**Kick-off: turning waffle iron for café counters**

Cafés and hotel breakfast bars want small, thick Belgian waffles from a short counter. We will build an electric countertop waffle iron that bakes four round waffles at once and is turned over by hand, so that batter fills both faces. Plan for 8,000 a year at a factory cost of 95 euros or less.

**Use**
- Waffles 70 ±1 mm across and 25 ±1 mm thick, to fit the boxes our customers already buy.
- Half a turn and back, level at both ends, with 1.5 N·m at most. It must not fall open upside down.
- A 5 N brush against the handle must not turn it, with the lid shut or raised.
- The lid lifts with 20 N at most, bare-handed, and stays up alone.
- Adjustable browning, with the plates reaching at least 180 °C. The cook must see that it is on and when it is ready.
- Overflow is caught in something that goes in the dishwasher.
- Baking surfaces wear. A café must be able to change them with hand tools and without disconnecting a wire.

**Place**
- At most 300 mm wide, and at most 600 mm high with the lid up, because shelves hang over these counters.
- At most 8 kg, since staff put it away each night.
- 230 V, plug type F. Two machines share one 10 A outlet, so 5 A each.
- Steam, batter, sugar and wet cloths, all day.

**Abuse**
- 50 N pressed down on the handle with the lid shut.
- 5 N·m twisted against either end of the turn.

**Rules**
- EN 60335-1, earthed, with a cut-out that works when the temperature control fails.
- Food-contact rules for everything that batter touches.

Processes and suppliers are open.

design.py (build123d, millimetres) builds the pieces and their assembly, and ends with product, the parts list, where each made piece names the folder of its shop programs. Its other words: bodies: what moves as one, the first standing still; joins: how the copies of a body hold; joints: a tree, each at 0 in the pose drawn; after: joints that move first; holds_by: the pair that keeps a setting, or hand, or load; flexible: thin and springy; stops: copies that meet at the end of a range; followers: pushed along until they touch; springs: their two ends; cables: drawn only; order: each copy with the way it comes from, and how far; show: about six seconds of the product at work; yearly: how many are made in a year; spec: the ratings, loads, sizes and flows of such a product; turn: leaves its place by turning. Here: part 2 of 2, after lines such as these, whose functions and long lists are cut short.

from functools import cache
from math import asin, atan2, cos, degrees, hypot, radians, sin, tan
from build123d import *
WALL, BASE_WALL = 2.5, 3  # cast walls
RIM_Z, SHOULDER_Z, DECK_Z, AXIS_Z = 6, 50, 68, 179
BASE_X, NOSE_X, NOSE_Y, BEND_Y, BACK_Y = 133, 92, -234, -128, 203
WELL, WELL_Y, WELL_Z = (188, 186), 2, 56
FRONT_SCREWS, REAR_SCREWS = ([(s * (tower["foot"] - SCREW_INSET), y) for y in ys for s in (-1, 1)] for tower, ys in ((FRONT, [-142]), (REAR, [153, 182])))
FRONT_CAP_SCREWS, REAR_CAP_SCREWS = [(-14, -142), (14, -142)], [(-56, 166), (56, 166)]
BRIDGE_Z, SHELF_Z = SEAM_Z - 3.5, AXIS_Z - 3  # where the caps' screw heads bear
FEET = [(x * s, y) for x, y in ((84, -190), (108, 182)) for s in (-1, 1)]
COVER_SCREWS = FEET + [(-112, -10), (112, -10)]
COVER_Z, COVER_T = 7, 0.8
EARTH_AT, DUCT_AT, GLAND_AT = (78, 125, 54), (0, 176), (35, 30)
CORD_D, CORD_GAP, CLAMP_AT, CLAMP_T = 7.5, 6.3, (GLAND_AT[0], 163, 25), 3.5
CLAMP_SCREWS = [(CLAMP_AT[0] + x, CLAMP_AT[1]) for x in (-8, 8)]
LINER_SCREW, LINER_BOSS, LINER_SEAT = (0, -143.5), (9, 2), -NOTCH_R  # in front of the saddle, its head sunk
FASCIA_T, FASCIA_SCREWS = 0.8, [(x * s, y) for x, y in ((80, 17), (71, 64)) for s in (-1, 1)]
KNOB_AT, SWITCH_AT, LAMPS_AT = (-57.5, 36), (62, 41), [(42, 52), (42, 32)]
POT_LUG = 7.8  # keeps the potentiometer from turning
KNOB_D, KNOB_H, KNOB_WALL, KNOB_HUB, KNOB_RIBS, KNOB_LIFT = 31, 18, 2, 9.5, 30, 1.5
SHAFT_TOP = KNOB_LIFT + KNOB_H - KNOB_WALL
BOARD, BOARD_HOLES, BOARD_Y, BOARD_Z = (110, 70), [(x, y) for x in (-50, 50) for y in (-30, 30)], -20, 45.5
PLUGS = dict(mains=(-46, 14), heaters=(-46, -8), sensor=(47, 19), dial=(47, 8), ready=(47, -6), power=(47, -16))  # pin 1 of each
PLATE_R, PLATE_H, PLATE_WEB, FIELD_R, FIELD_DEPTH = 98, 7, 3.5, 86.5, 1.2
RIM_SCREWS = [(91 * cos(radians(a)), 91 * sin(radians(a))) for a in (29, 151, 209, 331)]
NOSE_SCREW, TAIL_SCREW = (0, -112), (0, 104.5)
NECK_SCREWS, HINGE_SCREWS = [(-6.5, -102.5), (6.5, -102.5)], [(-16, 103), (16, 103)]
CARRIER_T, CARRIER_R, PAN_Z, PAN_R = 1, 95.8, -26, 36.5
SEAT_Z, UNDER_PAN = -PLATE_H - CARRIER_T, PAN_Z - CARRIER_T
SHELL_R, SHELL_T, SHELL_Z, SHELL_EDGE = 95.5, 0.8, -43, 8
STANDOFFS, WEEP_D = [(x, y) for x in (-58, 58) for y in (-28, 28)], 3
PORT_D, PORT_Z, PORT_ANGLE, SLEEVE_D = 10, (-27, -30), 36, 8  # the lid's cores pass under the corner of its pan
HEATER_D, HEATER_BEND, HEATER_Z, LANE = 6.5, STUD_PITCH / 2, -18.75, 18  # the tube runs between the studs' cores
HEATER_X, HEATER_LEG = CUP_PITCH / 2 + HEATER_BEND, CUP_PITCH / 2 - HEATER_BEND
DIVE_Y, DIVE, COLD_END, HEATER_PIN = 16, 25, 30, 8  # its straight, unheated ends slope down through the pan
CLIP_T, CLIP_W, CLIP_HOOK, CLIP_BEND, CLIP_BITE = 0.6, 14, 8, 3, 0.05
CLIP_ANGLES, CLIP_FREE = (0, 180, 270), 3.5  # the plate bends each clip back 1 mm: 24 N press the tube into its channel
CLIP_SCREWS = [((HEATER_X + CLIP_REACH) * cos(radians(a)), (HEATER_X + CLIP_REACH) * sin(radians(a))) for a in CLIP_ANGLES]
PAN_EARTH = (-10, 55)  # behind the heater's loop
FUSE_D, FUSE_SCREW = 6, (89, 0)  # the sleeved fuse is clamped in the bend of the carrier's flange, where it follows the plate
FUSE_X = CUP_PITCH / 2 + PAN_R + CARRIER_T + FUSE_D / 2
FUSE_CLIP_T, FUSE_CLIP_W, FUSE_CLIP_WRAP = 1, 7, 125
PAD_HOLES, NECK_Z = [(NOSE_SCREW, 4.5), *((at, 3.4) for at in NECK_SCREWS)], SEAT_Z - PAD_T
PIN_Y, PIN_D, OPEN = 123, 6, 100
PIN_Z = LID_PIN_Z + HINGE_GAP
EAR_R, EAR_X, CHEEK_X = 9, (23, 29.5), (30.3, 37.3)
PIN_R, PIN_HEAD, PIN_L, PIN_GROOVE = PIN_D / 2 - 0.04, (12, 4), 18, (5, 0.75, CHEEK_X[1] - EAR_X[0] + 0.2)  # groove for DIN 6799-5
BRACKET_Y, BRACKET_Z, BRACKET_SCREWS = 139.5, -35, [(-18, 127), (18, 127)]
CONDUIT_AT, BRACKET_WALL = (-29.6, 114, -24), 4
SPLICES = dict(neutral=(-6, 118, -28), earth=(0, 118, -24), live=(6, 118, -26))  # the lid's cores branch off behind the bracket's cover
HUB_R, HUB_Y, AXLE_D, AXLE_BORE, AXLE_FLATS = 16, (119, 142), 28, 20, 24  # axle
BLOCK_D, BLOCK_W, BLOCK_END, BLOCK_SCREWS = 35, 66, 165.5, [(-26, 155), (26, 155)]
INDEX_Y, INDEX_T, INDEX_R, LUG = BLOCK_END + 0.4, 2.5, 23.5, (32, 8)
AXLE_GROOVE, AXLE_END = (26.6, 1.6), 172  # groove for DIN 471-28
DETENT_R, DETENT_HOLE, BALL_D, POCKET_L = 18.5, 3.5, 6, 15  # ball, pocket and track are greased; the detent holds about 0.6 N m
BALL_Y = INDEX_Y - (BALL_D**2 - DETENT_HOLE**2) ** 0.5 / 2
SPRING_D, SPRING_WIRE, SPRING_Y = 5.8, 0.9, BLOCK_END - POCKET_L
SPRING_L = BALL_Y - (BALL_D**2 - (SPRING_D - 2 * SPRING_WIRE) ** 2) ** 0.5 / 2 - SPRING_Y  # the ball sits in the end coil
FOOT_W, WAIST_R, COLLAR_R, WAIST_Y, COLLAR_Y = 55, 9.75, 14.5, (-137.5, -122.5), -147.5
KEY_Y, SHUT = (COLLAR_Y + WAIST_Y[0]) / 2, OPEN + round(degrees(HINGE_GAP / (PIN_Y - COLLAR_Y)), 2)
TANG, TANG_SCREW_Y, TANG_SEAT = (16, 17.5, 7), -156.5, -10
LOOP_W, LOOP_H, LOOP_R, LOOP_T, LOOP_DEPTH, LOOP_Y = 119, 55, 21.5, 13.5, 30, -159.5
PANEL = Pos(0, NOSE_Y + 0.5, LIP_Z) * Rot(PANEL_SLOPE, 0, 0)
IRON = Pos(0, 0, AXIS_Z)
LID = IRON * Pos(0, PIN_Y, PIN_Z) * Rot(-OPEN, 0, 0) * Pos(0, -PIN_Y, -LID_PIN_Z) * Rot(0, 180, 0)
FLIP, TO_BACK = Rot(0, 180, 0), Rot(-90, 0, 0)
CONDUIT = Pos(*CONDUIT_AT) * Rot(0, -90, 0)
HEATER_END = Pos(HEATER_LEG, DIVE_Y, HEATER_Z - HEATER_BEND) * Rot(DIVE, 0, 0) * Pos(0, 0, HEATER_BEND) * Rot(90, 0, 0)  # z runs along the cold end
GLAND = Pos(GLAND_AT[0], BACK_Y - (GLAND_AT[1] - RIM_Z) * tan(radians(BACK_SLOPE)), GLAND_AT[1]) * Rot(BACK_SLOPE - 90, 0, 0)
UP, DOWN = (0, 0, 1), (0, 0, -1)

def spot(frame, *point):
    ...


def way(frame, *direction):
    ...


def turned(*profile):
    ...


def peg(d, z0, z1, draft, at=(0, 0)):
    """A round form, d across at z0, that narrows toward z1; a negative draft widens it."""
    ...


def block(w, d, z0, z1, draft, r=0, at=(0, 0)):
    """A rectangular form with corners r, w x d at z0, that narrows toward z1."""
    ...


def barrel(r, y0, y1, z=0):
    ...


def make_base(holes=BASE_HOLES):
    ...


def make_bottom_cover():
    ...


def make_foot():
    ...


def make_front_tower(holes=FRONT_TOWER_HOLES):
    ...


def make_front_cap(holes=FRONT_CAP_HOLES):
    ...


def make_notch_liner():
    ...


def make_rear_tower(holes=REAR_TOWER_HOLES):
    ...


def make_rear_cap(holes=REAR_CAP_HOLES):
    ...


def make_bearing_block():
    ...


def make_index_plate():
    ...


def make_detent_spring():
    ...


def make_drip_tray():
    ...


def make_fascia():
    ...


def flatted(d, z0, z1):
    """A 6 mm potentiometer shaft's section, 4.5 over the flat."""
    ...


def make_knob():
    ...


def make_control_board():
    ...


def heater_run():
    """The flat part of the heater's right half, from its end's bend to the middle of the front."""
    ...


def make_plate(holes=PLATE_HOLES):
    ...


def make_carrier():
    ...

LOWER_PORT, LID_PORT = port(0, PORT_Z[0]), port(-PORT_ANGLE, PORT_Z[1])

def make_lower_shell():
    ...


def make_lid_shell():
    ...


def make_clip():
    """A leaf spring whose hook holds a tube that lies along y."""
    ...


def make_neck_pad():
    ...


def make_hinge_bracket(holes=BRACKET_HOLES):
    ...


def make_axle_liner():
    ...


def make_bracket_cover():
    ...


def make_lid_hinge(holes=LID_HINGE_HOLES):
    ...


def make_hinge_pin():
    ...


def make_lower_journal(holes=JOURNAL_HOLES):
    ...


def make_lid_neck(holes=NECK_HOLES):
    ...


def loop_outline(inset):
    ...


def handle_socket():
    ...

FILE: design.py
def make_handle():
    with BuildPart() as half:
        with BuildSketch():
            add(loop_outline(0))
            add(loop_outline(LOOP_T), mode=Mode.SUBTRACT)
        extrude(amount=LOOP_DEPTH / 2, taper=3)
        fillet(half.edges().group_by(Axis.Z)[-1], 5.5)
    with BuildPart() as handle:
        with Locations((0, LOOP_Y)):
            add([half.part, half.part.mirror(Plane.XY)])
        add(barrel(COLLAR_R, LOOP_Y - 6, COLLAR_Y))
        add(handle_socket(), mode=Mode.SUBTRACT)
        add([peg(9.8, -15, TANG_SEAT, 2, (0, TANG_SCREW_Y)), peg(4.6, TANG_SEAT, 1 - TANG[2], 1, (0, TANG_SCREW_Y))], mode=Mode.SUBTRACT)
    return handle.part

# Bought parts
def pan_screw(d, length):
    """ISO 7045."""
    head, h = {2.5: (5, 2.1), 3: (5.6, 2.4), 4: (8, 3.1)}[d]
    with BuildPart() as screw:
        add(peg(head, 0, h, 0))
        fillet(screw.edges().sort_by(Axis.Z)[-1], 0.55 * h)
        add(peg(d, 0, -length, 0))
        add(cross(d, h), mode=Mode.SUBTRACT)
    return screw.part


def cross(d, z):
    return [block(a * d, b * d, z, z - 0.4 * d, 10) for a, b in ((1, 0.22), (0.22, 1))]


def socket_screw(d, length, sunk=True):
    """ISO 10642 if sunk, else the button head of ISO 7380."""
    head = [(d / 2, -0.62 * d), (1.12 * d, 0), (0, 0)] if sunk else [(d / 2, 0), (0.95 * d, 0), (0.95 * d, 0.08 * d), (0.75 * d, 0.35 * d), (0.42 * d, 0.55 * d), (0, 0.55 * d)]
    with BuildPart() as screw:
        add(turned((0, -length), (d / 2, -length), *head))
        with BuildSketch(Plane.XY.offset(head[-1][1])):
            RegularPolygon({3: 2, 4: 2.5}[d] / 2, 6, major_radius=False)
        extrude(amount=-0.45 * d, mode=Mode.SUBTRACT)
    return screw.part


def nut(d, flats, h):
    with BuildPart() as hexagon:
        with BuildSketch():
            RegularPolygon(flats / 2, 6, major_radius=False)
            if d:
                Circle(d / 2, mode=Mode.SUBTRACT)
        extrude(amount=h)
    return hexagon.part


def ring(bore, d, t, gap=0):
    """A washer, or a clip that is open toward +y."""
    with BuildPart() as washer:
        with BuildSketch():
            Circle(d / 2)
            Circle(bore / 2, mode=Mode.SUBTRACT)
            if gap:
                Rectangle(gap, d, align=(Align.CENTER, Align.MIN), mode=Mode.SUBTRACT)
        extrude(amount=t)
    return washer.part


def grommet(t, boot=12):
    """For a wall t thick. A tie round its inner collar draws it tight on the sleeve."""
    r, lip, bore = PORT_D / 2, PORT_D / 2 + 1.4, SLEEVE_D / 2
    return turned((bore, boot), (lip - 1, boot), (lip, 0), (r, 0), (r, -t), (lip, -t), (lip - 1, -t - 2), (r, -t - 2), (r, -t - 5.5), (bore, -t - 5.5))


def cord_clamp():
    with BuildPart() as bar:
        with BuildSketch():
            SlotCenterToCenter(CLAMP_SCREWS[1][0] - CLAMP_SCREWS[0][0], 7)
            with Locations([(x - CLAMP_AT[0], 0) for x, _ in CLAMP_SCREWS]):
                Circle(3.4 / 2, mode=Mode.SUBTRACT)
        extrude(amount=-CLAMP_T)
    return bar.part


def ring_terminal():
    with BuildPart() as terminal:
        add(ring(4.3, 8, 0.8))
        add([block(4, 5, 0, 0.8, 0, 0, (0, 5.5)), barrel(2, 7, 15, 2)])
    return terminal.part


def heater():
    with BuildPart() as tube:
        with BuildLine() as path:
            Line(spot(HEATER_END, 0, 0, COLD_END), HEATER_END.position)
            TangentArc(HEATER_END.position, heater_run() @ 0, tangent=way(HEATER_END, *DOWN))
            add(heater_run())
        with BuildSketch(Plane(HEATER_END).offset(COLD_END)):
            Circle(HEATER_D / 2)
        sweep(path=path.wire())
        add(HEATER_END * peg(2.5, COLD_END, COLD_END + HEATER_PIN, 0))  # terminal pin
        mirror(about=Plane.YZ)
    return tube.part


def thermistor():
    with BuildPart() as probe:
        add([nut(0, 12, 3), turned((0, -PAN_Z - PLATE_WEB), (3, -PAN_Z - PLATE_WEB), (3, 0), (4, 0), (4, -8), (0, -8))])
        add([peg(1, -8, -12, 0, (x, 0)) for x in (-2, 2)])
    return probe.part


def thermal_fuse():
    return TO_BACK * turned((0, -24), (0.8, -24), (0.8, -18), (FUSE_D / 2, -18), (FUSE_D / 2, 18), (0.8, 18), (0.8, 24), (0, 24))


def fuse_clip():
    """A one-hole saddle over a sleeve that lies along y."""
    r, foot, reach = FUSE_D / 2 - CLIP_BITE + FUSE_CLIP_T / 2, (FUSE_CLIP_T - FUSE_D) / 2, FUSE_SCREW[0] - FUSE_X
    with BuildPart() as saddle:
        with BuildSketch(Plane.XZ):
            with BuildLine():
                CenterArc((0, 0), r, 0, FUSE_CLIP_WRAP)
                FilletPolyline((r, 0), (r, foot), (reach + FUSE_CLIP_W / 2, foot), radius=1.5 * FUSE_CLIP_T)
            trace(line_width=FUSE_CLIP_T)
        extrude(amount=FUSE_CLIP_W / 2, both=True)
        with Locations((reach, 0)):
            Hole(3.4 / 2)
    return saddle.part


def switch_body():
    with BuildPart() as body:
        add([block(15, 26, 0, -16, 0), turned((3, 0), (6, 0), (6, 9), (3, 9))])
        add(block(1.7, 2, 0, 9, 0, 0, (0, -6.1)), mode=Mode.SUBTRACT)  # keyway
        add([block(6.3, 0.8, -16, -25, 0, 0, (0, y)) for y in (-7, 7)])  # 6.3 x 0.8 push-on tabs
    return body.part


def switch_lever():
    with BuildPart() as lever:
        Sphere(3)
        add(peg(3, 0, 17, -3.5))
        fillet(lever.edges().sort_by(Axis.Z)[-1], 2.2)
    return lever.part


def pot_body():
    with BuildPart() as body:
        add([peg(17, 0, -9, 0), turned((3.05, 0), (3.5, 0), (3.5, 5), (3.05, 5)), block(1.2, 2.4, 0, 2, 0, 0, (-POT_LUG, 0))])
        add([block(1.2, 0.5, -9, -13, 0, 0, (x, 4)) for x in (-5, 0, 5)])
    return body.part


def pot_shaft():
    with BuildPart() as shaft:
        add([peg(6, 0, 6, 0), flatted(6, 6, SHAFT_TOP)])
    return shaft.part


def lamp():
    with BuildPart() as lens:
        add(turned((0, -14), (3.9, -14), (3.9, -5), (4.45, -FASCIA_T), (4, -FASCIA_T), (4, 0), (5.25, 0), (5.25, 3.5), (0, 3.5)))
        fillet(lens.edges().sort_by(Axis.Z)[-1], 2.8)
        add([peg(0.8, -14, -19, 0, (x, 0)) for x in (-1.5, 1.5)])
    return lens.part


def gland():
    with BuildPart() as body:
        add([nut(0, 19, 3.5), turned((0, -8), (8, -8), (8, 0), (7.6, 0), (7.6, 5.5), (10.6, 5.5), (10.6, 19), (7.6, 25), (0, 25))])
        add(peg(CORD_D, -8, 25, 0), mode=Mode.SUBTRACT)
    return body.part


def plug():
    """Type F: pins 4.8 across, 19 apart."""
    with BuildPart() as body:
        add(turned((0, 0), (5.5, 0), (7, 20), (15, 32), (18.5, 34), (18.5, 52), (0, 52)))
        add([peg(4.8, 52, 71, 0, (x, 0)) for x in (-9.5, 9.5)])
    return body.part


HALVES = (IRON, LID)
PORTS = [(IRON * LOWER_PORT, SHELL_T), (LID * LID_PORT, SHELL_T), (IRON * CONDUIT, BRACKET_WALL), (Pos(*DUCT_AT, DECK_Z), BASE_WALL)]  # grommet, wall
FACE = PANEL * Pos(0, 0, FASCIA_T)
PCB = Pos(0, BOARD_Y, BOARD_Z) * FLIP

PINS = [IRON * Pos(s * CHEEK_X[1], PIN_Y, PIN_Z) * Rot(0, 90 * s, 0) for s in (-1, 1)]
FUSE = Pos(FUSE_X, 0, SEAT_Z - FUSE_D / 2) * Rot(180, 0, 0)
CLIPS = [Rot(0, 0, a) * Pos(HEATER_X, 0, PAN_Z) for a in CLIP_ANGLES]
CLINCHES = [*(Pos(*at, SEAT_Z) * FLIP for at in RIM_SCREWS), *(Pos(*at, UNDER_PAN) * FLIP for at in CLIP_SCREWS), Pos(*FUSE_SCREW, -PLATE_H)]
WASHERS = [*(IRON * Pos(*at, 4) for at in BLOCK_SCREWS), LID * Pos(0, TANG_SCREW_Y, TANG_SEAT) * FLIP]  # they keep the screws tight on plastic
LEVER = PANEL * Pos(*SWITCH_AT, 7)
EARTHS = [half * Pos(*PAN_EARTH, UNDER_PAN) * FLIP for half in HALVES] + [Pos(*EARTH_AT) * FLIP]
PLUG = Pos(GLAND_AT[0] - 15, 285, 18.5) * TO_BACK

if __name__ == "__main__":
    plate, carrier, clip, foot, pin, element = make_plate(), make_carrier(), make_clip(), make_foot(), make_hinge_pin(), heater()

    m3x5, m3x6, m3x8, m4x8, m4x10, m4x12 = (pan_screw(*size) for size in ((3, 5), (3, 6), (3, 8), (4, 8), (4, 10), (4, 12)))
    assembly = Compound(children=[
        Pos() * make_base(),  # Base-1
        Pos(0, 0, COVER_Z) * make_bottom_cover(),  # Bottom cover-1
        *[Pos(*at) * foot for at in FEET],  # Foot
        *[Pos(*at, 4) * FLIP * m4x12 for at in FEET],  # Foot screw
        *[Pos(*at, COVER_Z) * FLIP * m4x8 for at in COVER_SCREWS[4:]],  # Cover screw
        Pos() * make_front_tower(),  # Front tower-1
        Pos() * make_front_cap(),  # Front cap-1
        IRON * make_notch_liner(),  # Notch liner-1
        IRON * Pos(*LINER_SCREW, LINER_SEAT) * socket_screw(3, 8, sunk=False),  # Liner screw-1
        Pos() * make_rear_tower(),  # Rear tower-1
        Pos() * make_rear_cap(),  # Rear cap-1
        *[Pos(*at, DECK_Z - BASE_WALL) * FLIP * m4x10 for at in FRONT_SCREWS],  # Front tower screw
        *[Pos(*at, DECK_Z - BASE_WALL) * FLIP * m4x10 for at in REAR_SCREWS],  # Rear tower screw
        *[Pos(*at, z) * FLIP * m4x12 for z, places in ((BRIDGE_Z, FRONT_CAP_SCREWS), (SHELF_Z, REAR_CAP_SCREWS)) for at in places],  # Cap screw
        IRON * make_bearing_block(),  # Bearing block-1
        *[at * ring(4.3, 9, 0.5) for at in WASHERS],  # Wave washer
        *[at * Pos(0, 0, 0.5) * m4x12 for at in WASHERS[:2]],  # Block screw
        IRON * Pos(0, SPRING_Y, -DETENT_R) * TO_BACK * make_detent_spring(),  # Detent spring-1
        IRON * Pos(0, BALL_Y, -DETENT_R) * Sphere(BALL_D / 2),  # Detent ball-1
        IRON * Pos(0, INDEX_Y) * TO_BACK * make_index_plate(),  # Index plate-1
        IRON * Pos(0, INDEX_Y + INDEX_T) * TO_BACK * ring(AXLE_GROOVE[0], 33, 1.5, 4),  # Circlip-1
        Pos(0, WELL_Y, WELL_Z) * make_drip_tray(),  # Drip tray-1
        *[half * plate for half in HALVES],  # Plate
        *[half * Pos(*at, -0.04) * socket_screw(3, 10) for half in HALVES for at in RIM_SCREWS],  # Rim screw
        *[half * Pos(*at, -0.07) * socket_screw(4, 16) for half in HALVES for at in (NOSE_SCREW, TAIL_SCREW)],  # Tab screw
        *[half * carrier for half in HALVES],  # Carrier
        *[half * at * turned((1.5, -0.9), (2.1, -0.9), (2.1, 0), (3.15, 0), (3.15, 1.5), (1.5, 1.5)) for half in HALVES for at in CLINCHES],  # Clinch nut
        IRON * make_lower_shell(),  # Lower shell-1
        LID * make_lid_shell(),  # Lid shell-1
        *[half * Pos(*at, SHELL_Z) * turned((0, 0), (3.25, 0), (3.25, 0.8), (2.5, 0.8), (2.5, 16), (1.5, 16), (1.5, 11), (0, 11)) for half in HALVES for at in STANDOFFS],  # Weld stud
        *[half * Pos(*at, PAN_Z) * m3x5 for half in HALVES for at in STANDOFFS],  # Shell screw
        *[at * grommet(t) for at, t in PORTS[:2]],  # Shell grommet
        PORTS[2][0] * grommet(BRACKET_WALL),  # Bracket grommet-1
        *[at * Pos(0, 0, -t - 2.3) * FLIP * ring(PORT_D - 0.3, PORT_D + 1, 2.5) for at, t in PORTS],  # Cable tie
        *[half * element for half in HALVES],  # Heater
        *[half * at * clip for half in HALVES for at in CLIPS],  # Clip
        *[half * Pos(*at, PAN_Z + CLIP_T) * m3x5 for half in HALVES for at in CLIP_SCREWS],  # Clip screw
        *[half * FUSE * thermal_fuse() for half in HALVES],  # Thermal fuse
        *[half * FUSE * fuse_clip() for half in HALVES],  # Fuse clip
        *[half * Pos(*FUSE_SCREW, SEAT_Z - FUSE_CLIP_T) * FLIP * m3x5 for half in HALVES],  # Fuse screw
        IRON * Pos(0, 0, PAN_Z) * thermistor(),  # Thermistor-1
        IRON * Pos(0, 0, UNDER_PAN) * FLIP * nut(8, 13, 4),  # Thermistor nut-1
        *[half * Pos(*PAN_EARTH, PAN_Z) * m4x8 for half in HALVES],  # Earth screw
        EARTHS[2] * Pos(0, 0, 1.6) * m4x8,  # Earth screw-3
        *[at * ring_terminal() for at in EARTHS],  # Earth terminal
        *[at * Pos(0, 0, 0.8) * ring(4.3, 8, 0.8) for at in EARTHS],  # Earth washer
        *[at * Pos(0, 0, 1.6) * nut(4, 7, 3.2) for at in EARTHS[:2]],  # Earth nut
        IRON * make_hinge_bracket(),  # Hinge bracket-1
        IRON * Pos(0, AXLE_END) * TO_BACK * make_axle_liner(),  # Axle liner-1
        IRON * Pos(0, 0, BRACKET_Z - COVER_T) * make_bracket_cover(),  # Bracket cover-1
        *[IRON * Pos(*at, BRACKET_Z - COVER_T) * FLIP * m3x6 for at in BRACKET_SCREWS],  # Bracket screw
        LID * make_lid_hinge(),  # Lid hinge-1
        *[half * Pos(*at, -PLATE_H) * m4x8 for half in HALVES for at in HINGE_SCREWS],  # Hinge screw
        *[at * pin for at in PINS],  # Hinge pin
        *[at * Pos(0, 0, -PIN_GROOVE[2] - 0.72) * ring(5, 11, 0.7, 4.1) for at in PINS],  # Pin clip
        *[half * Pos(0, 0, NECK_Z) * make_neck_pad() for half in HALVES],  # Neck pad
        IRON * make_lower_journal(),  # Lower journal-1
        LID * make_lid_neck(),  # Lid neck-1
        *[half * Pos(*at, -PLATE_H) * m3x8 for half in HALVES for at in NECK_SCREWS],  # Neck screw
        LID * make_handle(),  # Handle-1
        WASHERS[2] * Pos(0, 0, 0.5) * socket_screw(4, 10, sunk=False),  # Handle screw-1
        WASHERS[2] * turned((0, 5), (4, 5), (4.95, 4.2), (4.95, 0.7), (4, 0.7), (4, 1.6), (2.2, 2.8), (0, 2.8)),  # Screw cap-1
        PANEL * make_fascia(),  # Fascia-1
        *[FACE * Pos(*at) * pan_screw(2.5, 5) for at in FASCIA_SCREWS],  # Fascia screw
        PANEL * Pos(*KNOB_AT) * pot_body(),  # Potentiometer-1
        PANEL * Pos(*KNOB_AT) * pot_shaft(),  # Potentiometer shaft-1
        FACE * Pos(*KNOB_AT) * nut(7, 10, 2),  # Potentiometer nut-1
        PANEL * Pos(*KNOB_AT, KNOB_LIFT) * make_knob(),  # Knob-1
        PANEL * Pos(*KNOB_AT, KNOB_LIFT + KNOB_HUB) * ring(8.2, 9.2, 3.5, 1),  # Knob ring-1
        PANEL * Pos(*SWITCH_AT) * switch_body(),  # Switch-1
        LEVER * Rot(-14, 0, 0) * switch_lever(),  # Switch lever-1
        FACE * Pos(*SWITCH_AT) * nut(12, 14, 2.5),  # Switch nut-1
        FACE * Pos(*LAMPS_AT[0]) * lamp(),  # Ready lamp-1
        FACE * Pos(*LAMPS_AT[1]) * lamp(),  # Power lamp-1
        PCB * make_control_board(),  # Control board-1
        *[PCB * Pos(*at, 1.6) * m3x6 for at in BOARD_HOLES],  # Board screw
        PORTS[3][0] * grommet(BASE_WALL),  # Base grommet-1
        GLAND * gland(),  # Cord gland-1
        GLAND * Pos(0, 0, -BASE_WALL) * FLIP * nut(16, 22, 5),  # Gland nut-1
        Pos(*CLAMP_AT) * cord_clamp(),  # Cord clamp-1
        *[Pos(*at, CLAMP_AT[2] - CLAMP_T) * FLIP * pan_screw(3, 10) for at in CLAMP_SCREWS],  # Clamp screw
        PLUG * plug(),  # Plug-1
    ])

BROWN, BLUE, EARTH, WHITE = "brown plastic", "blue plastic", "#7fb800 plastic", "white plastic"  # PTFE with a glass braid; the sleeved nickel crimps at pins, fuses and splices left off
STAND = ("stand", Pos())
LOWER, UPPER = ("iron", IRON), ("lid", LID)


def via(on, point, heading):
    return [on[0], spot(on[1], *point), way(on[1], *heading)]


def pad(name, step=0, heading=UP):
    return via(("stand", PCB), (PLUGS[name][0], PLUGS[name][1] - step, 1.6), heading)


def splice(name, heading=(0, -1, 0)):
    return via(LOWER, SPLICES[name], heading)


def harness(a, b):
    """One core from the base into the bracket. In the rear tower the cores run loose and slack, and share the twist over 130 mm."""
    return [via(STAND, (a, DUCT_AT[1] + b, 52), UP), via(STAND, (a, DUCT_AT[1] + b, 84), UP), via(STAND, (2 * a + 10, 181 + 2 * b, 125), UP), via(STAND, (a, 185 + b, 160), UP),
            via(LOWER, (a, 167, b), (0, -1, 0)), via(LOWER, (a, 138, b), (0, -1, 0)), via(LOWER, (a, 127.5 - b, -15), (0, -0.2, -1))]


def through(k, a=0, b=0, heading=DOWN):
    """One core through grommet k, inward unless it heads UP."""
    on, wall = (("iron", "lid", "iron", "stand")[k], PORTS[k][0]), PORTS[k][1]
    return [via(on, (a, b, z), heading) for z in (13, -wall - 6.5)][::-heading[2]]


def conduit(b=0):
    """From the bracket's side to the lid's shell."""
    return [*through(2, 0, b, UP), via(LOWER, (b - 60, 122, 0), UP), *through(1, b)]


def heater_pin(on, side):
    x, y, z = spot(HEATER_END, 0, 0, COLD_END + HEATER_PIN - 1)
    lead = via(on, (60, -42, z), (-1, 0, 0)) if side > 0 else via(on, (-13, -8, z), (0, -1, 0))
    return [lead, via(on, (side * x, y, z), (-1, 0, 0))]


def fuse_lead(on, end):
    """Between one end of the fuse and the room under the pan."""
    return [via((on[0], on[1] * FUSE), at, heading) for at, heading in (((0, 23.5 * end, 0), (0, 1, 0)), ((0, 38 * end, 13), (0, 0.3, end)))][::end]


def earth_lug(k, heading):
    return via((("iron", "lid", "stand")[k], EARTHS[k]), (0, 14, 2), (0, heading, 0))


def behind_panel(at, x, y, depth, heading=DOWN):
    return via(("stand", PANEL), (at[0] + x, at[1] + y, -depth), heading)


INLET = ("stand", GLAND)
CORD_END = via(STAND, (CLAMP_AT[0], CLAMP_AT[1] - 10, CLAMP_AT[2] + CORD_GAP / 2), (0, -1, 0))
WIRES = [
    (CORD_D, "black rubber", [via(("stand", PLUG), (0, 0, 1), DOWN), via(INLET, (0, 0, 25), DOWN), via(INLET, (0, 0, -9), DOWN), CORD_END]),  # 1.5 m long
    (2.4, BROWN, [CORD_END, via(STAND, (72, 0, 20), (0, -1, 0)), via(STAND, (68, -165, 14), (-0.2, -1, 0)), behind_panel(SWITCH_AT, 0, -7, 24, UP)]),
    (2.4, BROWN, [behind_panel(SWITCH_AT, 0, 7, 24), via(STAND, (62, -160, 22), (0, 1, 0)), via(STAND, (60, -70, 18), (0, 1, 0)), pad("mains", 0, DOWN)]),
    (2.4, BLUE, [CORD_END, via(STAND, (48, 30, 18), (0, -1, 0)), pad("mains", 7.92, DOWN)]),
    (2.4, EARTH, [CORD_END, via(STAND, (68, 85, 30), (1, 0, 0)), via(STAND, (96, 135, 35), (0, 1, 0.2)), via(STAND, (86, 165, 48), (-1, 0, 0)), earth_lug(2, -1)]),  # 150 mm of slack: it goes taut last
    (2, EARTH, [earth_lug(2, 1), via(STAND, (40, 182, 40), (-1, 0, 0)), *harness(0, -1.5), splice("earth"), *through(0, 0, 1.5), earth_lug(0, -1)]),
    (2, BROWN, [pad("heaters", 7.92), via(STAND, (16, 90, 22), (0, 1, 0)), *harness(2, 0), splice("live"), *through(0, 2),
                via(LOWER, (20, 76, -33), (1, -0.2, 0)), via(LOWER, (62, 52, -34), (1, -0.7, 0)), *fuse_lead(LOWER, -1)]),
    (2, BLUE, [pad("heaters"), via(STAND, (10, 90, 22), (0, 1, 0)), *harness(-2, 0), splice("neutral"), *through(0, -2),
               via(LOWER, (-6, 55, -38), (0, -1, 0)), *heater_pin(LOWER, -1)]),
    (2, EARTH, [splice("earth", (-1, -0.6, 0)), *conduit(), via(UPPER, (10, 82, -32), (-1, 0, 0)), earth_lug(1, -1)]),
    (2, BROWN, [splice("live", (-1, -0.5, 0)), *conduit(-2), via(UPPER, (62, 52, -34), (1, -0.7, 0)), *fuse_lead(UPPER, -1)]),
    (2, BLUE, [splice("neutral", (-1, -0.3, 0.4)), *conduit(2), via(UPPER, (10, 78, -39), (-1, 0, 0)), via(UPPER, (-6, 55, -38), (0, -1, 0)), *heater_pin(UPPER, -1)]),
    *((2, BROWN, [*fuse_lead(on, 1), *heater_pin(on, 1)]) for on in (LOWER, UPPER)),
    *((1, WHITE, [pad("sensor", 2 * k), via(STAND, (-30 + 2 * k, 90, 22), (0, 1, 0)), *harness(1.4 * k - 0.7, 1.8), *through(0, 1.4 * k - 0.7, -1.8),
                  via(LOWER, (4 * k - 2, 30, -38), (0, -1, 0)), via(LOWER, (4 * k - 2, 0, PAN_Z - 11.5), (0, -1, 0.3))]) for k in (0, 1)),
    *((SLEEVE_D, "white rubber", run) for run in (through(3), harness(0, 0)[4:], through(0))),  # silicone sleeves that keep the cores off the castings
    (SLEEVE_D, "#3a3a3a rubber", conduit()),  # the lid's conduit, tied in both grommets
    *((1, WHITE, [behind_panel(KNOB_AT, 5 * k - 5, 4, 12), via(STAND, (-62 + 2 * k, -170, 22), (0, 1, 0)), via(STAND, (-56 + 2 * k, -50, 20), (0, 1, 0)),
                  pad("dial", 2.5 * k, DOWN)]) for k in range(3)),
    *((1, WHITE, [behind_panel(LAMPS_AT[k // 2], 3 * (k % 2) - 1.5, 0, 17), via(STAND, (36 + 2 * k, -165, 22), (-0.4, 1, 0)), via(STAND, (-42 + 2 * k, -70, 18), (-0.3, 1, 0)),
                   pad(("ready", "power")[k // 2], 2.5 * (k % 2), DOWN)]) for k in range(4)),
]


def copies(name, first, last=None):
    return [f"{name}-{n}" for n in range(first, (last or first) + 1)]


def share(k, **counts):
    """The copies that belong to half k (0 lower, 1 lid), so many of each piece."""
    return [c for name, n in counts.items() for c in copies(name.replace("_", " "), k * n + 1, k * n + n)]


def put(names, heading, travel=40, frame=Pos()):
    return {"put": [names] if isinstance(names, str) else names, "from": way(frame, *heading), "travel": travel}


SHELLS, HINGES, NECKS = ("Lower shell-1", "Lid shell-1"), ("Hinge bracket-1", "Lid hinge-1"), ("Lower journal-1", "Lid neck-1")
PER_HALF = dict(Plate=1, Rim_screw=4, Tab_screw=2, Carrier=1, Clinch_nut=8, Weld_stud=4, Shell_screw=4, Shell_grommet=1, Cable_tie=1, Heater=1, Clip=3, Clip_screw=3,
                Thermal_fuse=1, Fuse_clip=1, Fuse_screw=1, Earth_screw=1, Earth_terminal=1, Earth_washer=1, Earth_nut=1, Hinge_screw=2, Neck_pad=1, Neck_screw=2)


def half_steps(k):
    """The carrier is wired and tested with its back open; the shell, threaded on the leads, shuts it afterwards."""
    def fit(heading, *names):
        return [put(share(k, **{n: PER_HALF[n]}) if n in PER_HALF else n, heading, 60, HALVES[k]) for n in names]

    def slid(name, frame, *moves):
        return {"put": [name], "path": [way(HALVES[k] * frame, *move) for move in moves]}

    *nuts, fuse_nut = share(k, Clinch_nut=8)
    element = [{"put": share(k, Heater=1)}, *(slid(name, at, (-7, 0, 1.5), (0, 0, -40)) for name, at in zip(share(k, Clip=3), CLIPS))]
    cup = [{"put": [SHELLS[k]]}, *fit(UP, "Weld_stud"), put(share(k, Shell_grommet=1), UP, 20, PORTS[k][0]), put(share(k, Cable_tie=1), DOWN, 20, PORTS[k][0])]
    return [{"group": f"element {k + 1}", "steps": element}, {"group": f"shell {k + 1}", "steps": cup},
            {"put": share(k, Carrier=1)}, *fit(DOWN, *nuts), *fit(UP, fuse_nut, "Earth_screw"), *fit(DOWN, "Earth_terminal", "Earth_washer", "Earth_nut"),
            *fit(DOWN, "Thermal_fuse", "Fuse_clip", "Fuse_screw"), slid(f"@element {k + 1}", Pos(), way(HEATER_END, 0, 0, -10), (0, 0, 60)), *fit(UP, "Clip_screw"),
            *(fit(UP, "Thermistor-1") + fit(DOWN, "Thermistor nut-1") if k == 0 else []),
            *fit(DOWN, "Neck_pad", NECKS[k], HINGES[k]), *fit(UP, "Hinge_screw", "Neck_screw"),
            *fit(DOWN, f"@shell {k + 1}"), *fit(UP, "Shell_screw", "Plate", "Rim_screw", "Tab_screw")]


def made(folder, material, finish):
    return {"folder": folder, "material": material, "finish": finish}


def unit(name, material, finish, grams, *thread):
    """A bought unit; thread: male, diameter, pitch, and the z of its two ends."""
    threads = [dict(zip(("male", "d", "pitch", "from", "to"), (*thread[:3], (0, 0, thread[3]), (0, 0, thread[4]))))] if thread else []
    return {"bought": name, "material": material, "finish": finish, "grams": grams, "threads": threads}


A380, STAINLESS, GALVANISED = "aluminium A380", "stainless steel 304", "galvanised steel DX51D"
SATIN, BLACK, NONSTICK = "aluminium", "#222222 paint", "#444444 paint"  # the last is PTFE, masked on seats, backs and countersinks
SWITCH, POT = "toggle switch 250 V 10 A, 12 mm bush", "potentiometer 10k, 6 mm flatted shaft"
BACK = (0, 1, 0)

product = {
    "name": "Rotating mini Belgian waffle maker",
    "yearly": 8000,
    "pieces": {
        "Base": made("base", A380, SATIN),
        "Bottom cover": made("bottom_cover", GALVANISED, "zinc steel"),
        "Foot": made("foot", "rubber NBR", "black rubber"),
        "Front tower": made("front_tower", A380, SATIN),
        "Front cap": made("front_cap", A380, SATIN),
        "Notch liner": made("notch_liner", "bakelite", "#2a2a2a plastic"),  # a mineral-filled phenolic for 180 C
        "Rear tower": made("rear_tower", A380, SATIN),
        "Rear cap": made("rear_cap", A380, SATIN),
        "Bearing block": made("bearing_block", "PPS-GF40", "black plastic"),
        "Detent spring": made("detent_spring", "spring steel", "steel"),

        "Index plate": made("index_plate", "case-hardening steel 16MnCr5", "blackened steel"),
        "Drip tray": made("drip_tray", STAINLESS, "stainless steel"),
        "Plate": made("plate", A380, NONSTICK),
        "Carrier": made("carrier", STAINLESS, "stainless steel"),
        "Lower shell": made("lower_shell", STAINLESS, "stainless steel"),
        "Lid shell": made("lid_shell", STAINLESS, "stainless steel"),
        "Clip": {**made("clip", "stainless spring steel 301", "stainless steel"), "flexible": True},
        "Hinge bracket": made("hinge_bracket", A380, BLACK),
        "Axle liner": made("axle_liner", "silicone", "black rubber"),
        "Bracket cover": made("bracket_cover", GALVANISED, BLACK),
        "Lid hinge": made("lid_hinge", A380, BLACK),
        "Hinge pin": made("hinge_pin", STAINLESS, "stainless steel"),
        "Neck pad": made("neck_pad", "PPS-GF40", "black plastic"),
        "Lower journal": made("lower_journal", A380, NONSTICK),
        "Lid neck": made("lid_neck", A380, NONSTICK),
        "Handle": made("handle", "bakelite", "#303030 plastic"),  # a mineral-filled phenolic for 180 C
        "Fascia": made("fascia", STAINLESS, "stainless steel"),
        "Knob": made("knob", "ABS", "chrome"),

        "Control board": made("control_board", "FR4", "green"),
        **{name: {"bought": size} for name, size in {
            "Foot screw": "ISO7045 M4x12", "Cover screw": "ISO7045 M4x8", "Front tower screw": "ISO7045 M4x10", "Rear tower screw": "ISO7045 M4x10", "Cap screw": "ISO7045 M4x12",
            "Block screw": "ISO7045 M4x12", "Wave washer": "DIN137 M4", "Detent ball": f"BALL {BALL_D}", "Thermistor nut": "ISO4035 M8",
            "Bracket screw": "ISO7045 M3x6", "Hinge screw": "ISO7045 M4x8", "Pin clip": "DIN6799 5", "Handle screw": "ISO7380 M4x10",
            "Fascia screw": "ISO7045 M2.5x5", "Board screw": "ISO7045 M3x6", "Cord gland": "GLAND M16", "Clamp screw": "ISO7045 M3x10"}.items()},
        **{name: {"bought": size, "material": STAINLESS, "finish": "stainless steel"} for name, size in {
            "Clip screw": "ISO7045 M3x5", "Fuse screw": "ISO7045 M3x5", "Shell screw": "ISO7045 M3x5", "Neck screw": "ISO7045 M3x8",
            "Earth screw": "ISO7045 M4x8", "Earth nut": "ISO4032 M4"}.items()},
        "Clinch nut": {"bought": "CLINCH M3", "material": "stainless steel 420", "finish": "stainless steel"},  # the hardened kind for stainless sheet
        **{name: {"bought": size, "material": STAINLESS, "finish": "blackened steel"} for name, size in {
            "Rim screw": "ISO10642 M3x10", "Liner screw": "ISO7380 M3x8", "Tab screw": "ISO10642 M4x16"}.items()},
        "Circlip": {**unit("circlip DIN 471 28 x 1.5", "spring steel", "blackened steel", 3), "flexible": True},  # its eyes left off
        "Knob ring": {**unit("spring ring for an 8.4 mm knob hub", "spring steel", "blackened steel", 0.4), "flexible": True},
        "Weld stud": unit("tapped weld stud ISO 13918 IT M3, 5 x 16", STAINLESS, "stainless steel", 2.3, False, 3, 0.5, 16, 11),
        **{name: unit(f"silicone sleeve grommet for a {PORT_D} mm hole in a {t} mm wall", "silicone", "black rubber", 1)
           for name, t in (("Shell grommet", SHELL_T), ("Bracket grommet", BRACKET_WALL), ("Base grommet", BASE_WALL))},
        "Cable tie": unit("stainless cable tie 2.5 mm wide", STAINLESS, "stainless steel", 0.5),  # its head left off
        "Screw cap": unit("silicone screw cap for a 10 mm counterbore", "silicone", "black rubber", 0.3),
        "Cord clamp": unit("cord clamp bar for two M3 screws 16 mm apart", "PA6", "white plastic", 0.6),
        "Heater": unit("tubular heater 230 V 518 W, 6.5 mm sheath, 30 mm cold ends", STAINLESS, "stainless steel", 70),
        "Thermal fuse": unit("thermal fuse 240 C 250 V 10 A in a glass-fibre sleeve", "glass", "white plastic", 3),  # metal case and sleeve as one; the sleeve runs on over both crimps
        "Fuse clip": unit(f"one-hole saddle clip for {FUSE_D} mm, M3 hole, stainless", STAINLESS, "stainless steel", 1.1),
        "Thermistor": unit("spring-loaded NTC thermistor probe 100k 300 C, M8", STAINLESS, "stainless steel", 8, True, 8, 1.25, 0, -8),  # drawn pressed in, as one piece
        "Earth terminal": unit("earth ring terminal M4, nickel-plated", "copper", "nickel", 1),
        "Earth washer": unit("serrated washer DIN 6798 M4, stainless", "stainless spring steel 301", "stainless steel", 0.2),
        "Potentiometer": unit(POT, "steel", "zinc steel", 7, True, 7, 0.75, 0, 5),
        "Potentiometer shaft": unit(POT, "aluminium", "aluminium", 1),
        "Potentiometer nut": unit("panel nut M7x0.75", "steel", "zinc steel", 1, False, 7, 0.75, 0, 2),
        "Switch": unit(SWITCH, "bakelite", "chrome", 18, True, 12, 0.75, 0, 9),  # phenolic case with a plated brass bush
        "Switch lever": unit(SWITCH, "brass", "chrome", 3),
        "Switch nut": unit("panel nut M12x0.75", "brass", "chrome", 1.5, False, 12, 0.75, 0, 2.5),
        "Ready lamp": unit("snap-in LED lamp 8 mm, green, 5 V 0.05 W, with its resistor", "PC", "#12905a plastic", 1),
        "Power lamp": unit("snap-in LED lamp 8 mm, red, 5 V 0.05 W, with its resistor", "PC", "#b0182c plastic", 1),
        "Gland nut": unit("gland lock nut M16x1.5", "PA6", "black plastic", 1, False, 16, 1.5, 0, 5),
        "Plug": unit("earthed mains plug type F 16 A, moulded on its three-core cord", "PVC", "black plastic", 45),  # earth strips left off
    },
    "bodies": {
        "stand": ["Base-1"],
        "iron": [*share(0, **PER_HALF), SHELLS[0], HINGES[0], NECKS[0], "Bracket grommet-1", "Cable tie-3", "Thermistor nut-1", "Thermistor-1", "Index plate-1", "Circlip-1",
                 "Axle liner-1", "Bracket cover-1", *share(0, Bracket_screw=2, Hinge_pin=2, Pin_clip=2)],
        "lid": [*share(1, **PER_HALF), SHELLS[1], HINGES[1], NECKS[1], "Handle-1", "Wave washer-3", "Handle screw-1", "Screw cap-1"],
        "ball": ["Detent ball-1"],
        "dial": ["Knob-1", "Knob ring-1", "Potentiometer shaft-1"],
        "toggle": ["Switch lever-1"],
    },
    "joins": [*([name, f"Carrier-{k + 1}", "press"] for k in (0, 1) for name in share(k, Clinch_nut=8)),
              *([name, SHELLS[k], "weld"] for k in (0, 1) for name in share(k, Weld_stud=4)),
              *([f"Cable tie-{n}", name, "clamp"] for n, name in enumerate((*copies("Shell grommet", 1, 2), "Bracket grommet-1", "Base grommet-1"), 1)),
              *([f"Thermal fuse-{n}", f"Fuse clip-{n}", "clamp"] for n in (1, 2)), ["Screw cap-1", "Handle-1", "press"],
              ["Knob ring-1", "Knob-1", "clamp"], ["Knob-1", "Potentiometer shaft-1", "press"],  # the ring closes the slit hub on the flatted shaft
              ["Ready lamp-1", "Fascia-1", "snap"], ["Power lamp-1", "Fascia-1", "snap"],
              ["Axle liner-1", "Hinge bracket-1", "press"], ["Drip tray-1", "Base-1", "rests"]],
    "joints": [
        {"name": "turn", "type": "hinge", "on": "stand", "moves": "iron", "at": spot(IRON, 0, HUB_Y[1]), "axis": BACK, "range": [0, 180],
         "after": {"lid": SHUT}, "holds_by": ["Detent ball-1", "Index plate-1"]},  # the open lid's heel locks it in the rear cap
        {"name": "lid", "type": "hinge", "on": "iron", "moves": "lid", "at": spot(IRON, 0, PIN_Y, PIN_Z), "axis": [1, 0, 0], "range": [0, SHUT], "holds_by": "hand"},  # open, its weight lies 13 degrees past the pins
        {"name": "detent", "type": "slide", "on": "stand", "moves": "ball", "at": spot(IRON, 0, BALL_Y, -DETENT_R), "axis": BACK, "range": [-0.65, 0]},
        {"name": "browning", "type": "hinge", "on": "stand", "moves": "dial", "at": spot(PANEL, *KNOB_AT), "axis": way(PANEL, *DOWN), "range": [-150, 150],
         "holds_by": ["Potentiometer-1", "Potentiometer shaft-1"]},
        {"name": "power", "type": "hinge", "on": "stand", "moves": "toggle", "at": spot(LEVER, 0, 0), "axis": [1, 0, 0], "range": [0, 28], "holds_by": ["Switch-1", "Switch lever-1"]},
    ],
    "stops": [{"joint": "turn", "at": 0, "between": ["Index plate-1", "Rear cap-1"]}, {"joint": "turn", "at": 180, "between": ["Index plate-1", "Rear cap-1"]},
              {"joint": "lid", "at": 0, "between": ["Lid hinge-1", "Hinge bracket-1"]}, {"joint": "lid", "at": SHUT, "between": ["Lid neck-1", "Lower journal-1"]}],
    "followers": [{"joint": "detent", "between": ["Detent ball-1", "Index plate-1"], "toward": 1}],
    "springs": [{"copy": "Detent spring-1", "from": ["stand", spot(IRON, 0, SPRING_Y, -DETENT_R)], "to": ["ball", spot(IRON, 0, SPRING_Y + SPRING_L, -DETENT_R)]}],
    "cables": [{"d": d, "finish": finish, "through": through} for d, finish, through in WIRES],
    "order": [  # wires are threaded, crimped and tied before plates and covers go on, and the plug comes on its cord
        {"group": "lid", "steps": [*half_steps(1), put("Handle-1", (0, -1, 0), 30, LID), *(put(name, DOWN, 30, LID) for name in ("Wave washer-3", "Handle screw-1", "Screw cap-1"))]},
        {"group": "iron", "steps": [
            *half_steps(0), put("Bracket grommet-1", UP, 20, CONDUIT), put("Cable tie-3", DOWN, 15, CONDUIT),
            *(put(name, BACK) for name in ("Bearing block-1", "Detent spring-1", "Detent ball-1", "Index plate-1", "Circlip-1", "Axle liner-1"))]},
        {"group": "head", "steps": [  # the lid's cores are spliced on before the bracket's cover goes on
            {"put": ["Rear tower-1"]}, put("@iron", UP, 80), put(copies("Wave washer", 1, 2), UP), put(copies("Block screw", 1, 2), UP),
            put("Rear cap-1", UP), put(copies("Cap screw", 3, 4), DOWN, 130),
            put("@lid", UP), put("Hinge pin-1", (-1, 0, 0)), put("Hinge pin-2", (1, 0, 0)), put(copies("Pin clip", 1, 2), (0, -1, 0), 15),
            put("Bracket cover-1", DOWN), put(copies("Bracket screw", 1, 2), DOWN)]},
        {"group": "front tower", "steps": [
            {"put": ["Front tower-1"]}, put("Front cap-1", UP), put(copies("Cap screw", 1, 2), DOWN, 100), put("Notch liner-1", UP, 60), put("Liner screw-1", UP, 60)]},
        {"group": "knob", "steps": [{"put": ["Knob-1"]}, put("Knob ring-1", DOWN, 20, PANEL)]},
        {"group": "controls", "steps": [
            {"put": ["Fascia-1"]}, put(["Potentiometer-1", "Potentiometer shaft-1"], DOWN, 40, PANEL), put(["Switch-1", "Switch lever-1"], DOWN, 40, PANEL),
            put(["Potentiometer nut-1", "Switch nut-1"], UP, 40, PANEL), put(["Ready lamp-1", "Power lamp-1"], UP, 40, PANEL), put("@knob", UP, 40, PANEL)]},
        {"put": ["Base-1"]}, put("Base grommet-1", UP), put("@front tower", UP), put(copies("Front tower screw", 1, 2), DOWN, 70),
        put("@head", UP, 80), put(copies("Rear tower screw", 1, 4), DOWN, 70), put("Cable tie-4", DOWN, 70),
        put("@controls", UP, 40, PANEL), put(copies("Fascia screw", 1, 4), UP, 20, PANEL),
        put("Cord gland-1", UP, 20, GLAND), put("Gland nut-1", DOWN, 15, GLAND), put("Plug-1", BACK),
        *(put(name, DOWN, 70) for name in ("Cord clamp-1", copies("Clamp screw", 1, 2), "Control board-1", copies("Board screw", 1, 4), "Earth terminal-3", "Earth washer-3",
                                           "Earth screw-3", "Bottom cover-1", copies("Cover screw", 1, 2), copies("Foot", 1, 4), copies("Foot screw", 1, 4))),
        {"put": ["Drip tray-1"], "path": [[0, 0, 15], [260, 0, 0]]},
    ],
    "show": [{"move": {"power": 28}, "seconds": 0.3}, {"move": {"power": 0, "browning": 60}, "seconds": 0.6}, {"light": True, "seconds": 0.4},
             {"move": {"lid": SHUT}, "seconds": 1.2}, {"move": {"turn": 180}, "seconds": 1.3}, {"move": {"turn": 0}, "seconds": 1.3}, {"move": {"lid": 0}, "seconds": 1.2}],
    # Pressed into their channels (2.5 W/K), the sheaths reach about 420 C while the relay is closed; the highest setting is 205 C.
    "spec": {"volts": 230, "watts": 1035, "hot": {"Heater-1": 420, "Heater-2": 420, "Plate-1": 205, "Plate-2": 205}, "size": [2 * BASE_X, None, None]},
}
